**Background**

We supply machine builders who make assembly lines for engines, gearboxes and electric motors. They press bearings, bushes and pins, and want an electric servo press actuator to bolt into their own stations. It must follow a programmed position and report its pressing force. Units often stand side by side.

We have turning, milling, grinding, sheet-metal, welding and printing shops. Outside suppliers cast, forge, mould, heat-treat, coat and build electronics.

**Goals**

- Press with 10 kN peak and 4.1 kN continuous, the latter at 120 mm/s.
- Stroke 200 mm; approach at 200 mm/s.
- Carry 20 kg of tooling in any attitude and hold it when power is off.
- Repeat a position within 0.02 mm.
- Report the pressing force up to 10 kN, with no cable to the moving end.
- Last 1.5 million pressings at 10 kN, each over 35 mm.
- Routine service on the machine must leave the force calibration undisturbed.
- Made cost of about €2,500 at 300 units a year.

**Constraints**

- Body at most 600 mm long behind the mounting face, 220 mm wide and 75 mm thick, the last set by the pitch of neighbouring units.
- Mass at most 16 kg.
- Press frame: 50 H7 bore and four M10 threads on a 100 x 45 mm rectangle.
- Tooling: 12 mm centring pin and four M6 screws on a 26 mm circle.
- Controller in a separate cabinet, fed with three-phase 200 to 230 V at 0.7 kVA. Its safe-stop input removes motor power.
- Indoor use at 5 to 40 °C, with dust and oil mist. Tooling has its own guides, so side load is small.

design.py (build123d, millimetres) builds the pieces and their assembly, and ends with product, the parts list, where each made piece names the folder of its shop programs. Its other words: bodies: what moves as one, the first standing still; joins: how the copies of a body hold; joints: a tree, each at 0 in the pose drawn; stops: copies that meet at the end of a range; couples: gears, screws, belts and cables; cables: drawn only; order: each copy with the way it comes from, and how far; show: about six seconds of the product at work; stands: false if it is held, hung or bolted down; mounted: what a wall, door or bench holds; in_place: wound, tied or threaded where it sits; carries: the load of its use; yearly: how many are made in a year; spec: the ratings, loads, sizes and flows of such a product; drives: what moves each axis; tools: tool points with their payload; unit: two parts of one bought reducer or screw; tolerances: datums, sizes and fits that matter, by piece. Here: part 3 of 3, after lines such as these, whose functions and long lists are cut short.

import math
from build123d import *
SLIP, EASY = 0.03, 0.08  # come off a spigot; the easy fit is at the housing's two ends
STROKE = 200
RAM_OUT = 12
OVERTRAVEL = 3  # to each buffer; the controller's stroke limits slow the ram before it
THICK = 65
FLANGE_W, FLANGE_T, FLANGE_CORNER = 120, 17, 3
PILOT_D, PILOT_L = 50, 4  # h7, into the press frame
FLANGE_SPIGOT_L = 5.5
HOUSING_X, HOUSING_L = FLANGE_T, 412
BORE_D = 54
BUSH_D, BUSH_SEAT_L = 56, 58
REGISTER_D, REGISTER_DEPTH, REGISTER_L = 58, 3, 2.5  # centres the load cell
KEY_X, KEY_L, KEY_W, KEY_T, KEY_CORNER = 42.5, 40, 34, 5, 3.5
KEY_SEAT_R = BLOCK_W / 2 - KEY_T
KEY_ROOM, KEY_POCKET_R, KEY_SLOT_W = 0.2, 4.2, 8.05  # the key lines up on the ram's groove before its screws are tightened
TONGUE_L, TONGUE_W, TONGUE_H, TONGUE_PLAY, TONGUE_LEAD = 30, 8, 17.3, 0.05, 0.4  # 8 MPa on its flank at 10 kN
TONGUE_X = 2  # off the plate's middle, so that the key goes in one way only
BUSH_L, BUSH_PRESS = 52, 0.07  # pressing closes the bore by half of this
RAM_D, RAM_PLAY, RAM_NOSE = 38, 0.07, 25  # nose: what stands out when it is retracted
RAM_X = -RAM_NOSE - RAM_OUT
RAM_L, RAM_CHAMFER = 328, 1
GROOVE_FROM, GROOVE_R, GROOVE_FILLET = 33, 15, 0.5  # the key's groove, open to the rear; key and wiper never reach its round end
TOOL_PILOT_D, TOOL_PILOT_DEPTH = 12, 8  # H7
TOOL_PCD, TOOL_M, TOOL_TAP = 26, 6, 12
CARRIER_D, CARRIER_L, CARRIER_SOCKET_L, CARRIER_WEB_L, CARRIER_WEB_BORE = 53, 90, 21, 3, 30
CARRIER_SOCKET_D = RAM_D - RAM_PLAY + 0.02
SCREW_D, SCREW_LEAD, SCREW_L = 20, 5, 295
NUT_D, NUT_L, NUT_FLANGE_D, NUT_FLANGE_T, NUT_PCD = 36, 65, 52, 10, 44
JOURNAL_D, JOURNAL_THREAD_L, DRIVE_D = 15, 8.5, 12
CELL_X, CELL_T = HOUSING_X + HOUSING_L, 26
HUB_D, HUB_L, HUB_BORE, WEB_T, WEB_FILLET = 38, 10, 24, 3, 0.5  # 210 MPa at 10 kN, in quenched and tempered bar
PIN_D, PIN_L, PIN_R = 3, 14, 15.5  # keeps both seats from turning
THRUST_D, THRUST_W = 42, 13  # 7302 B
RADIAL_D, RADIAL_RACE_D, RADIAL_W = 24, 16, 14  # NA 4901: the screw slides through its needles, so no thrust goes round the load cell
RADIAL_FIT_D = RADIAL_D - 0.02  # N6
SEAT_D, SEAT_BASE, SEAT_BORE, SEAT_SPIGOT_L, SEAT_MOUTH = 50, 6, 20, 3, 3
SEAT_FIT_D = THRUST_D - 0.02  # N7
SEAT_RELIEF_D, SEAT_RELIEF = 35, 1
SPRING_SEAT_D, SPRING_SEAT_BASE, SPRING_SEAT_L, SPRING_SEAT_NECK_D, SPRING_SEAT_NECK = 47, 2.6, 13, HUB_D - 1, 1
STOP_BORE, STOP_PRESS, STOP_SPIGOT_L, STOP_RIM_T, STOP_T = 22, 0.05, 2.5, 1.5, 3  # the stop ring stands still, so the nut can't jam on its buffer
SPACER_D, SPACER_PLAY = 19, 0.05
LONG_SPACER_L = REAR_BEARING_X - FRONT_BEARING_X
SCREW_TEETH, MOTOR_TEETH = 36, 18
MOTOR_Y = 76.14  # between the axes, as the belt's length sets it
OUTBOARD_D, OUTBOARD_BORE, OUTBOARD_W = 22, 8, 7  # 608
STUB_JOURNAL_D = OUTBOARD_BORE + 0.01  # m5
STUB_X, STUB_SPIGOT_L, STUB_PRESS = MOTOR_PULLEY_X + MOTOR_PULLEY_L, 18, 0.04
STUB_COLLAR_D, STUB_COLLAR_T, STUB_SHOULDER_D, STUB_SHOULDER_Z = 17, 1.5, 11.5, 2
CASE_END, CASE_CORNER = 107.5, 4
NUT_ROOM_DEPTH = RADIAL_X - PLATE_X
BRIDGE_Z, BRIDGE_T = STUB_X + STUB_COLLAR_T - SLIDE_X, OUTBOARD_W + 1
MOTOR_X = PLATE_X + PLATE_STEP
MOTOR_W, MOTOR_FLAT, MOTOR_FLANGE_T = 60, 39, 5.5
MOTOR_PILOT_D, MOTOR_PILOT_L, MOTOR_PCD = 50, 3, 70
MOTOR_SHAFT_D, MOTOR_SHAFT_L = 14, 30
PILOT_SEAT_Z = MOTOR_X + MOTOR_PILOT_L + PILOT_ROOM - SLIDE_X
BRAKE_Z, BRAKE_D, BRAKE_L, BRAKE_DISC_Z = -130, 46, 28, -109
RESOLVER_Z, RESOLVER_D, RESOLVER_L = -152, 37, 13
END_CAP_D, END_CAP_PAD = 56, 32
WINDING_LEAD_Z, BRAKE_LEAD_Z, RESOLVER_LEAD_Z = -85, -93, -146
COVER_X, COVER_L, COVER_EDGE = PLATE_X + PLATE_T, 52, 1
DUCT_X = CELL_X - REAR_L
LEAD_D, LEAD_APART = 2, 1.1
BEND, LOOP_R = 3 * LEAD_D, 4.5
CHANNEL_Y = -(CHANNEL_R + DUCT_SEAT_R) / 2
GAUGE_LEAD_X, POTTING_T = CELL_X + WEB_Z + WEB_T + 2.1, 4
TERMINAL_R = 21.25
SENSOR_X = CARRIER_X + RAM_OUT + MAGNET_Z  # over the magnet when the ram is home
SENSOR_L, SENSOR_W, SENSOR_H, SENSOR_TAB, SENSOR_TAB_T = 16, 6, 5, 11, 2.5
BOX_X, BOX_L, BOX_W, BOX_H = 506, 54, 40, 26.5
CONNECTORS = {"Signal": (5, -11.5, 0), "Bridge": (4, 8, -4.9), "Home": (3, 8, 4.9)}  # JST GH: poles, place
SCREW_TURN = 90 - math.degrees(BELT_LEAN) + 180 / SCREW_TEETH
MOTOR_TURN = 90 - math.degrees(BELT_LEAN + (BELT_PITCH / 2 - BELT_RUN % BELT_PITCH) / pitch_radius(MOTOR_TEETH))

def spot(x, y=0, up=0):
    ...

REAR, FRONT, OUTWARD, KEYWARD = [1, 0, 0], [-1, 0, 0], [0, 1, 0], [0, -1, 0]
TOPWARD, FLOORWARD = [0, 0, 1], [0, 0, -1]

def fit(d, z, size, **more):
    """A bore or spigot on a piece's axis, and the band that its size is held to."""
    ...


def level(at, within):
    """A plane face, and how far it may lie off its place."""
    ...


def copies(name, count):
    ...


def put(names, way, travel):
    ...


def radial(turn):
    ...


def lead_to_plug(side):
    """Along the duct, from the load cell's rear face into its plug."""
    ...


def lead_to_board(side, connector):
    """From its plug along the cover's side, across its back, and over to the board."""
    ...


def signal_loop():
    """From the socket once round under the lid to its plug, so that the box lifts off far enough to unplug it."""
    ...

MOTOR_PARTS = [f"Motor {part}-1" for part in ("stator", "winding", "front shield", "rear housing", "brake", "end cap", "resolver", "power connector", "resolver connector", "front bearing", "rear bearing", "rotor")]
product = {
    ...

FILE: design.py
    "tolerances": {
        "Front flange": {"general": "ISO 2768-mK", "features": [fit(BUSH_D - EASY, FLANGE_T + FLANGE_SPIGOT_L / 2, "h7"), fit(PILOT_D - SLIP, -PILOT_L / 2, "h7", position=0.05)]},
        "Housing": {"general": "ISO 2768-mK", "features": [
            fit(BUSH_D, BUSH_SEAT_L / 2, "H7"), fit(BORE_D, HOUSING_L / 2, "H8", ra=0.4), fit(REGISTER_D, HOUSING_L - REGISTER_DEPTH / 2, "H7", position=0.05),
            *[level([2 - KEY_SEAT_R, side * KEY_SLOT_W / 2, KEY_X - HOUSING_X], 0.03) for side in (-1, 1)]]},
        "Guide key": {"general": "ISO 2768-mK", "features": [level([TONGUE_X, side * (TONGUE_W - TONGUE_PLAY) / 2, -TONGUE_H / 2], 0.01) for side in (-1, 1)]},
        "Load cell": {"general": "ISO 2768-mK", "features": [
            fit(REGISTER_D - EASY, -REGISTER_L / 2, "h7"), fit(REGISTER_D - SLIP, CELL_T + REGISTER_L / 2, "h7", position=0.04), fit(HUB_BORE, HUB_L / 2, "H7"),
            *[level([0, PIN_R, z], 0.04) for z in (0, HUB_L)]]},
        "Bearing seat": {"general": "ISO 2768-fK", "features": [fit(SEAT_FIT_D, SEAT_BASE + THRUST_W / 2, "H7"), level([0, (SEAT_RELIEF_D + SEAT_FIT_D) / 4, SEAT_BASE], 0.04)]},
        "Stop ring": {"general": "ISO 2768-mK", "features": [fit(SEAT_FIT_D + STOP_PRESS, -STOP_SPIGOT_L / 2, "js7")]},
        "Spring seat": {"general": "ISO 2768-fK", "features": [level([0, PIN_R, SPRING_SEAT_BASE], 0.04)]},
        "Long spacer": {"general": "ISO 2768-fK", "features": [level([0, (SPACER_D + JOURNAL_D) / 4, LONG_SPACER_L], 0.02)]},
        "Motor plate": {"general": "ISO 2768-mK", "features": [fit(REGISTER_D, REGISTER_DEPTH / 2, "H7"), fit(RADIAL_FIT_D, NUT_ROOM_DEPTH + RADIAL_W / 2, [-0.005, 0.01], position=0.03)]},
        "Motor slide": {"general": "ISO 2768-mK", "features": [
            {"at": [MOTOR_PILOT_D / 8 ** 0.5, MOTOR_PILOT_D / 8 ** 0.5, PILOT_SEAT_Z - 1], "size": "H7"}, fit(OUTBOARD_D, BRIDGE_Z + BRIDGE_T / 2, "H7", position=0.03)]},
        "Pulley stub": {"general": "ISO 2768-mK", "features": [fit(MOTOR_SHAFT_D + STUB_PRESS, -STUB_SPIGOT_L / 2, "h7"), fit(STUB_JOURNAL_D, STUB_SHOULDER_Z + OUTBOARD_W / 2, [-0.004, 0.002], position=0.02)]},
        "Guide bush": {"general": "ISO 2768-mK", "features": [fit(BUSH_D + BUSH_PRESS, BUSH_L / 2, "h6"), fit(RAM_D, BUSH_L / 2, "H7", position=0.03)]},
        "Ram": {"general": "ISO 2768-mK", "features": [
            fit(RAM_D - RAM_PLAY, RAM_L / 2, "h6", ra=0.4), fit(TOOL_PILOT_D, TOOL_PILOT_DEPTH / 2, "H7", position=0.05),
            *[level([-GROOVE_R - 2, side * TONGUE_W / 2, RAM_L / 2], 0.01) for side in (-1, 1)]]},
        "Nut carrier": {"general": "ISO 2768-mK", "features": [fit(NUT_D, CARRIER_L - NUT_L / 2, "H7"), fit(CARRIER_SOCKET_D, CARRIER_SOCKET_L - 2, "H7", position=0.04)]},
        "together": [["Ram", "Nut carrier"]],
    },
    "bodies": {
        "frame": ["Housing-1"],
        "ram": ["Ram-1", "Nut carrier-1", *copies("Ram pin", 2), "Home magnet-1", "Ball nut-1", *copies("Wear band", 2), *copies("Ball nut screw", 6)],
        # the tip support is free to stand still while the screw turns in it
        "screw": ["Ball screw-1", "Tip support-1", "Circlip-1", "Thrust collar-1", *copies("Thrust bearing inner ring", 3), "Long spacer-1", "Short spacer-1",
                  "Radial bearing inner ring-1", "Lock nut-1", "Drive key-1", "Screw pulley-1", "Pulley cap-1", "Pulley cap screw-1"],
        "rotor": ["Motor rotor-1", "Motor key-1", "Motor pulley-1", *copies("Pulley set screw", 2), "Pulley stub-1", "Outboard bearing inner ring-1"],
    },
    # The set screws, the pulley cap's screw and the ball nut's screws also take threadlocker
    "joins": [
        ["Guide bush-1", "Housing-1", "press"],
        ["Front buffer-1", "Guide bush-1", "glue"],
        *[[pin, piece, "press"] for pin in copies("Ram pin", 2) for piece in ("Nut carrier-1", "Ram-1")],
        ["Home magnet-1", "Nut carrier-1", "glue"],
        ["Rear buffer-1", "Stop ring-1", "glue"],
        ["Stop ring-1", "Bearing seat-1", "press"],
        ["Circlip-1", "Ball screw-1", "snap"],
        ["Strain gauge bridge-1", "Load cell-1", "glue"],
        ["Gauge potting-1", "Load cell-1", "glue"],
        ["Lead potting-1", "Load cell-1", "glue"],
        ["Seat pin-1", "Load cell-1", "press"],
        ["Dowel-1", "Load cell-1", "press"],
        ["Dowel-2", "Load cell-1", "press"],
        ["Dowel-3", "Motor plate-1", "press"],
        ["Dowel-4", "Motor plate-1", "press"],
        *[[outer, "Bearing seat-1", "press"] for outer in copies("Thrust bearing outer ring", 2)],
        ["Radial bearing outer ring-1", "Motor plate-1", "press"],
        ["Pulley stub-1", "Motor pulley-1", "press"],
        ["Outboard bearing inner ring-1", "Pulley stub-1", "press"],
        *[[f"{name} connector-1", "Amplifier board-1", "solder"] for name in CONNECTORS],  # only the header is soldered; its plug pulls out
    ],
    "joints": [
        # from buffer to buffer; the controller keeps to the stroke, and the buffers take only homing speed
        {"name": "ram", "type": "slide", "on": "frame", "moves": "ram", "at": spot(KEY_X), "axis": FRONT, "range": [-RAM_OUT - OVERTRAVEL, STROKE - RAM_OUT + OVERTRAVEL]},
        {"name": "screw", "type": "hinge", "on": "frame", "moves": "screw", "at": spot(CELL_X), "axis": REAR},
        {"name": "motor", "type": "hinge", "on": "frame", "moves": "rotor", "at": spot(MOTOR_X, MOTOR_Y), "axis": REAR},
    ],
    "stops": [
        {"joint": "ram", "at": -RAM_OUT - OVERTRAVEL, "between": ["Ball nut-1", "Rear buffer-1"]},
        {"joint": "ram", "at": STROKE - RAM_OUT + OVERTRAVEL, "between": ["Nut carrier-1", "Front buffer-1"]},
    ],
    "couples": [
        {"follows": "screw", "drive": "ram", "ratio": 360 / SCREW_LEAD, "between": ["Ball screw-1", "Ball nut-1"], "unit": True},
        {"follows": "motor", "drive": "screw", "ratio": SCREW_TEETH / MOTOR_TEETH, "between": ["Motor pulley-1", "Screw pulley-1"], "belt": "Timing belt-1"},
    ],
    # 2.5 mm a motor turn, 90% in the screw and 97% in the belt: the motor gives 4.19 kN rated and 12.6 kN peak, and the controller limits it to 10
    "drives": [{"joint": "ram", "by": ["Motor stator-1", "Motor rotor-1"], "rated": 4100, "peak": 10000, "speed": 200, "brake": True}],
    "tools": [{"on": "Ram-1", "at": spot(RAM_X), "payload_kg": 20}],
    # Supply rails, all from the controller in its own cabinet, which guards the motor against overload and restart,
    # and whose safe-stop input cuts the motor and drops the brake:
    #   200 V three-phase, 4.2 A rated, 12.6 A peak, and earth: servo amplifier, power connector, winding lead.
    #   24 V, 0.3 A: brake output, power connector, brake lead.
    #   7 V at 10 kHz, 50 mA: resolver input, resolver connector, resolver lead.
    #   12 V, 40 mA: signal socket, signal lead, amplifier board; the load and home signals return the same way.
    #   5 V, 25 mA, made on the board: bridge lead to the strain gauges, home lead to the Hall switch, each with a plug at the cover's joint.
    # Each lead is drawn as one strand, whatever its cores
    "cables": [
        {"d": LEAD_D, "finish": "grey rubber", "through": [  # bridge lead, four cores
            ["frame", spot(GAUGE_LEAD_X, -TERMINAL_R - 1, LEAD_APART), KEYWARD], ["frame", spot(GAUGE_LEAD_X, CHANNEL_Y + BEND, LEAD_APART), KEYWARD],
            ["frame", spot(GAUGE_LEAD_X + BEND, CHANNEL_Y, LEAD_APART), REAR], *lead_to_plug(1)]},
        {"d": LEAD_D, "finish": "grey rubber", "through": lead_to_board(1, "Bridge")},
        {"d": LEAD_D, "finish": "black rubber", "through": [  # home lead, three cores
            ["frame", spot(SENSOR_X + SENSOR_L / 2, CHANNEL_Y), REAR], ["frame", spot(DUCT_X, CHANNEL_Y), REAR], ["frame", spot(CELL_X, CHANNEL_Y, -LEAD_APART), REAR], *lead_to_plug(-1)]},
        {"d": LEAD_D, "finish": "black rubber", "through": lead_to_board(-1, "Home")},
        {"d": 1, "finish": "grey rubber", "through": signal_loop()},  # signal lead, a ribbon of five wires
        {"d": 4, "finish": "black rubber", "through": [  # winding lead, three phases and earth
            ["frame", spot(MOTOR_X + WINDING_LEAD_Z, MOTOR_Y + MOTOR_W / 2), KEYWARD], ["frame", spot(MOTOR_X + WINDING_LEAD_Z, MOTOR_Y + 24.5), KEYWARD]]},
        {"d": 1.5, "finish": "yellow rubber", "through": [  # brake lead, two cores
            ["frame", spot(MOTOR_X + BRAKE_LEAD_Z, MOTOR_Y + MOTOR_W / 2), KEYWARD], ["frame", spot(MOTOR_X + BRAKE_LEAD_Z, MOTOR_Y + 26), KEYWARD],
            ["frame", spot(MOTOR_X + BRAKE_LEAD_Z - 5, MOTOR_Y + 21), FRONT], ["frame", spot(MOTOR_X + BRAKE_Z + BRAKE_L, MOTOR_Y + 21), FRONT]]},
        {"d": 3, "finish": "grey rubber", "through": [  # resolver lead, three pairs
            ["frame", spot(MOTOR_X + RESOLVER_LEAD_Z, MOTOR_Y + END_CAP_PAD), KEYWARD], ["frame", spot(MOTOR_X + RESOLVER_LEAD_Z, MOTOR_Y + RESOLVER_D / 2), KEYWARD]]},
    ],
    "order": [
        {"put": ["Housing-1"]},
        {"group": "bush", "steps": [{"put": ["Guide bush-1"]}, put("Front buffer-1", REAR, 10)]},
        put("@bush", FRONT, 80),  # pressed with its window in line with the housing's slot
        {"group": "cell", "steps": [
            {"put": ["Load cell-1"]}, put("Strain gauge bridge-1", REAR, 30), {"put": ["Lead potting-1"], "in_place": "poured"}, {"put": ["Gauge potting-1"], "in_place": "poured"},
            put("Seat pin-1", FRONT, 20), put("Dowel-1", FRONT, 10), put("Dowel-2", REAR, 10)]},
        {"group": "stop", "steps": [{"put": ["Stop ring-1"]}, put("Rear buffer-1", FRONT, 10)]},
        {"group": "thrust", "steps": [
            {"put": ["Bearing seat-1"]}, *[put([f"Thrust bearing inner ring-{k}", f"Thrust bearing outer ring-{k}"], FRONT, 35) for k in (1, 2)], put("@stop", FRONT, 10)]},
        {"group": "ram", "steps": [
            {"put": ["Nut carrier-1"]}, put("Ram-1", FRONT, 25), put("Ram pin-1", TOPWARD, 15), put("Ram pin-2", FLOORWARD, 15),  # the pins' holes are reamed through both
            put("Home magnet-1", KEYWARD, 10), {"put": copies("Wear band", 2), "in_place": "opened"}]},
        {"group": "spindle", "steps": [
            {"put": ["Ball screw-1", "Ball nut-1"]},
            put("Tip support-1", FRONT, 20),
            put("Circlip-1", FRONT, 10),
            put("@ram", FRONT, 285),
            put(copies("Ball nut screw", 6), REAR, 25),
            put("Thrust collar-1", REAR, 125),
            put("@thrust", REAR, 135),
            put("Long spacer-1", REAR, 95),
            put("@cell", REAR, 95),
            put("Spring seat-1", REAR, 80),
            put("Disc spring-1", REAR, 75),
            put("Shim ring-1", REAR, 75),
            put(["Thrust bearing inner ring-3", "Thrust bearing outer ring-3"], REAR, 75),
            put("Lock nut-1", REAR, 60)]},
        put("@spindle", REAR, 475),
        put("Guide key-1", KEYWARD, 25),
        put(copies("Key screw", 4), KEYWARD, 12),
        put("Wiper-1", FRONT, 65),  # stretched over the ram's nose until its tongue drops into the groove
        put("Front flange-1", FRONT, 65),
        put(copies("Flange screw", 4), FRONT, 35),
        {"group": "plate", "steps": [
            {"put": ["Motor plate-1"]}, put(["Dowel-3", "Dowel-4"], REAR, 10), put(["Radial bearing inner ring-1", "Radial bearing outer ring-1"], FRONT, 30)]},
        put("@plate", REAR, 65),
        put(copies("Cell bolt", 4), REAR, 70),
        put("Short spacer-1", REAR, 35),
        {"group": "pulley", "steps": [
            {"put": ["Motor pulley-1"]}, put("Pulley stub-1", REAR, 25), put(["Outboard bearing inner ring-1", "Outboard bearing outer ring-1"], REAR, 10)]},
        {"group": "motor", "steps": [
            {"put": MOTOR_PARTS}, put("Motor key-1", radial(MOTOR_TURN), 8), put("@pulley", REAR, 30),
            put("Pulley set screw-1", radial(MOTOR_TURN), 12), put("Pulley set screw-2", radial(MOTOR_TURN + 90), 12)]},
        put("Motor slide-1", REAR, 25),
        put("@motor", FRONT, 65),
        put(copies("Motor screw", 4), FRONT, 175),  # left loose, with the slide drawn inward, until the belt is on and tensioned
        {"put": ["Timing belt-1"], "path": [[0, 19, 0], [45, 0, 0]]},  # over the bridge and the pulley's flange
        put("Drive key-1", radial(SCREW_TURN), 8),
        put("Screw pulley-1", REAR, 35),
        put("Pulley cap-1", REAR, 10),
        put("Pulley cap screw-1", REAR, 15),
        put("Tension screw-1", OUTWARD, 18),
        put("Belt cover-1", REAR, 45),
        put(copies("Cover screw", 4), REAR, 65),
        put("Window seal-1", KEYWARD, 8),
        put("Home switch-1", KEYWARD, 12),
        put("Home switch screw-1", KEYWARD, 10),
        put("Sensor housing-1", KEYWARD, 15),
        put(copies("Sensor housing screw", 4), KEYWARD, 15),
        put("Bridge lead plug-1", KEYWARD, 12),  # the leads are laid in the open channels
        put("Home lead plug-1", KEYWARD, 12),
        put("Back strip-1", REAR, 10),
        put(copies("Duct screw", 8)[4:], REAR, 10),
        put("Duct strip-1", KEYWARD, 10),
        put(copies("Duct screw", 4), KEYWARD, 10),
        put(copies("Standoff", 4), OUTWARD, 10),
        {"group": "board", "steps": [{"put": ["Amplifier board-1"]}, put([f"{name} connector-1" for name in CONNECTORS], OUTWARD, 10)]},
        put("@board", OUTWARD, 10),
        put(copies("Board screw", 4), OUTWARD, 10),
        {"group": "box", "steps": [{"put": ["Amplifier box-1"]}, put("Signal socket-1", FRONT, 12)]},
        put("@box", OUTWARD, 25),
        put(copies("Box screw", 4), OUTWARD, 35),
        put(copies("Tie mount", 2), OUTWARD, 10),
        put(copies("Tie mount screw", 2), OUTWARD, 18),
        put(["Grease plug-1", "Grease nipple-1"], KEYWARD, 12),
    ],
    "show": [
        {"move": {"ram": -RAM_OUT}, "seconds": 0.5},
        {"move": {"ram": STROKE - RAM_OUT - 35}, "seconds": 1.4},
        {"move": {"ram": STROKE - RAM_OUT}, "seconds": 1.8, "steady": True},
        {"move": {"ram": STROKE - RAM_OUT}, "seconds": 0.7},
        {"move": {"ram": 0}, "seconds": 1.6},
    ],
    "stands": False,
    "mounted": ["Front flange-1"],
    "carries": [{"on": ["Ram-1"], "newtons": 10000, "way": REAR}],
    "spec": {
        "size": [COVER_X + COVER_L - RAM_X, FLANGE_W / 2 + CASE_END + BOX_H, THICK],  # with ram and flange; the body alone is 533 x 178
        "grams": 14800,
        "watts": 700,  # the controller draws 0.7 kVA
        "mates": [["Ram-1", f"PCD {TOOL_PCD}"]],
        "work": [{"drive": "motor", "by": "motor", "out": "ram", "travel": STROKE, "newtons": 4100, "rated": 1910},  # continuous
                 {"drive": "motor", "by": "motor", "out": "ram", "travel": STROKE, "newtons": 10000, "rated": 5730}],  # the peak force, on the motor's peak torque
        "loads": [{"on": "Ram-1", "newtons": 10000, "way": REAR, "at": spot(RAM_X)}],
    },
}
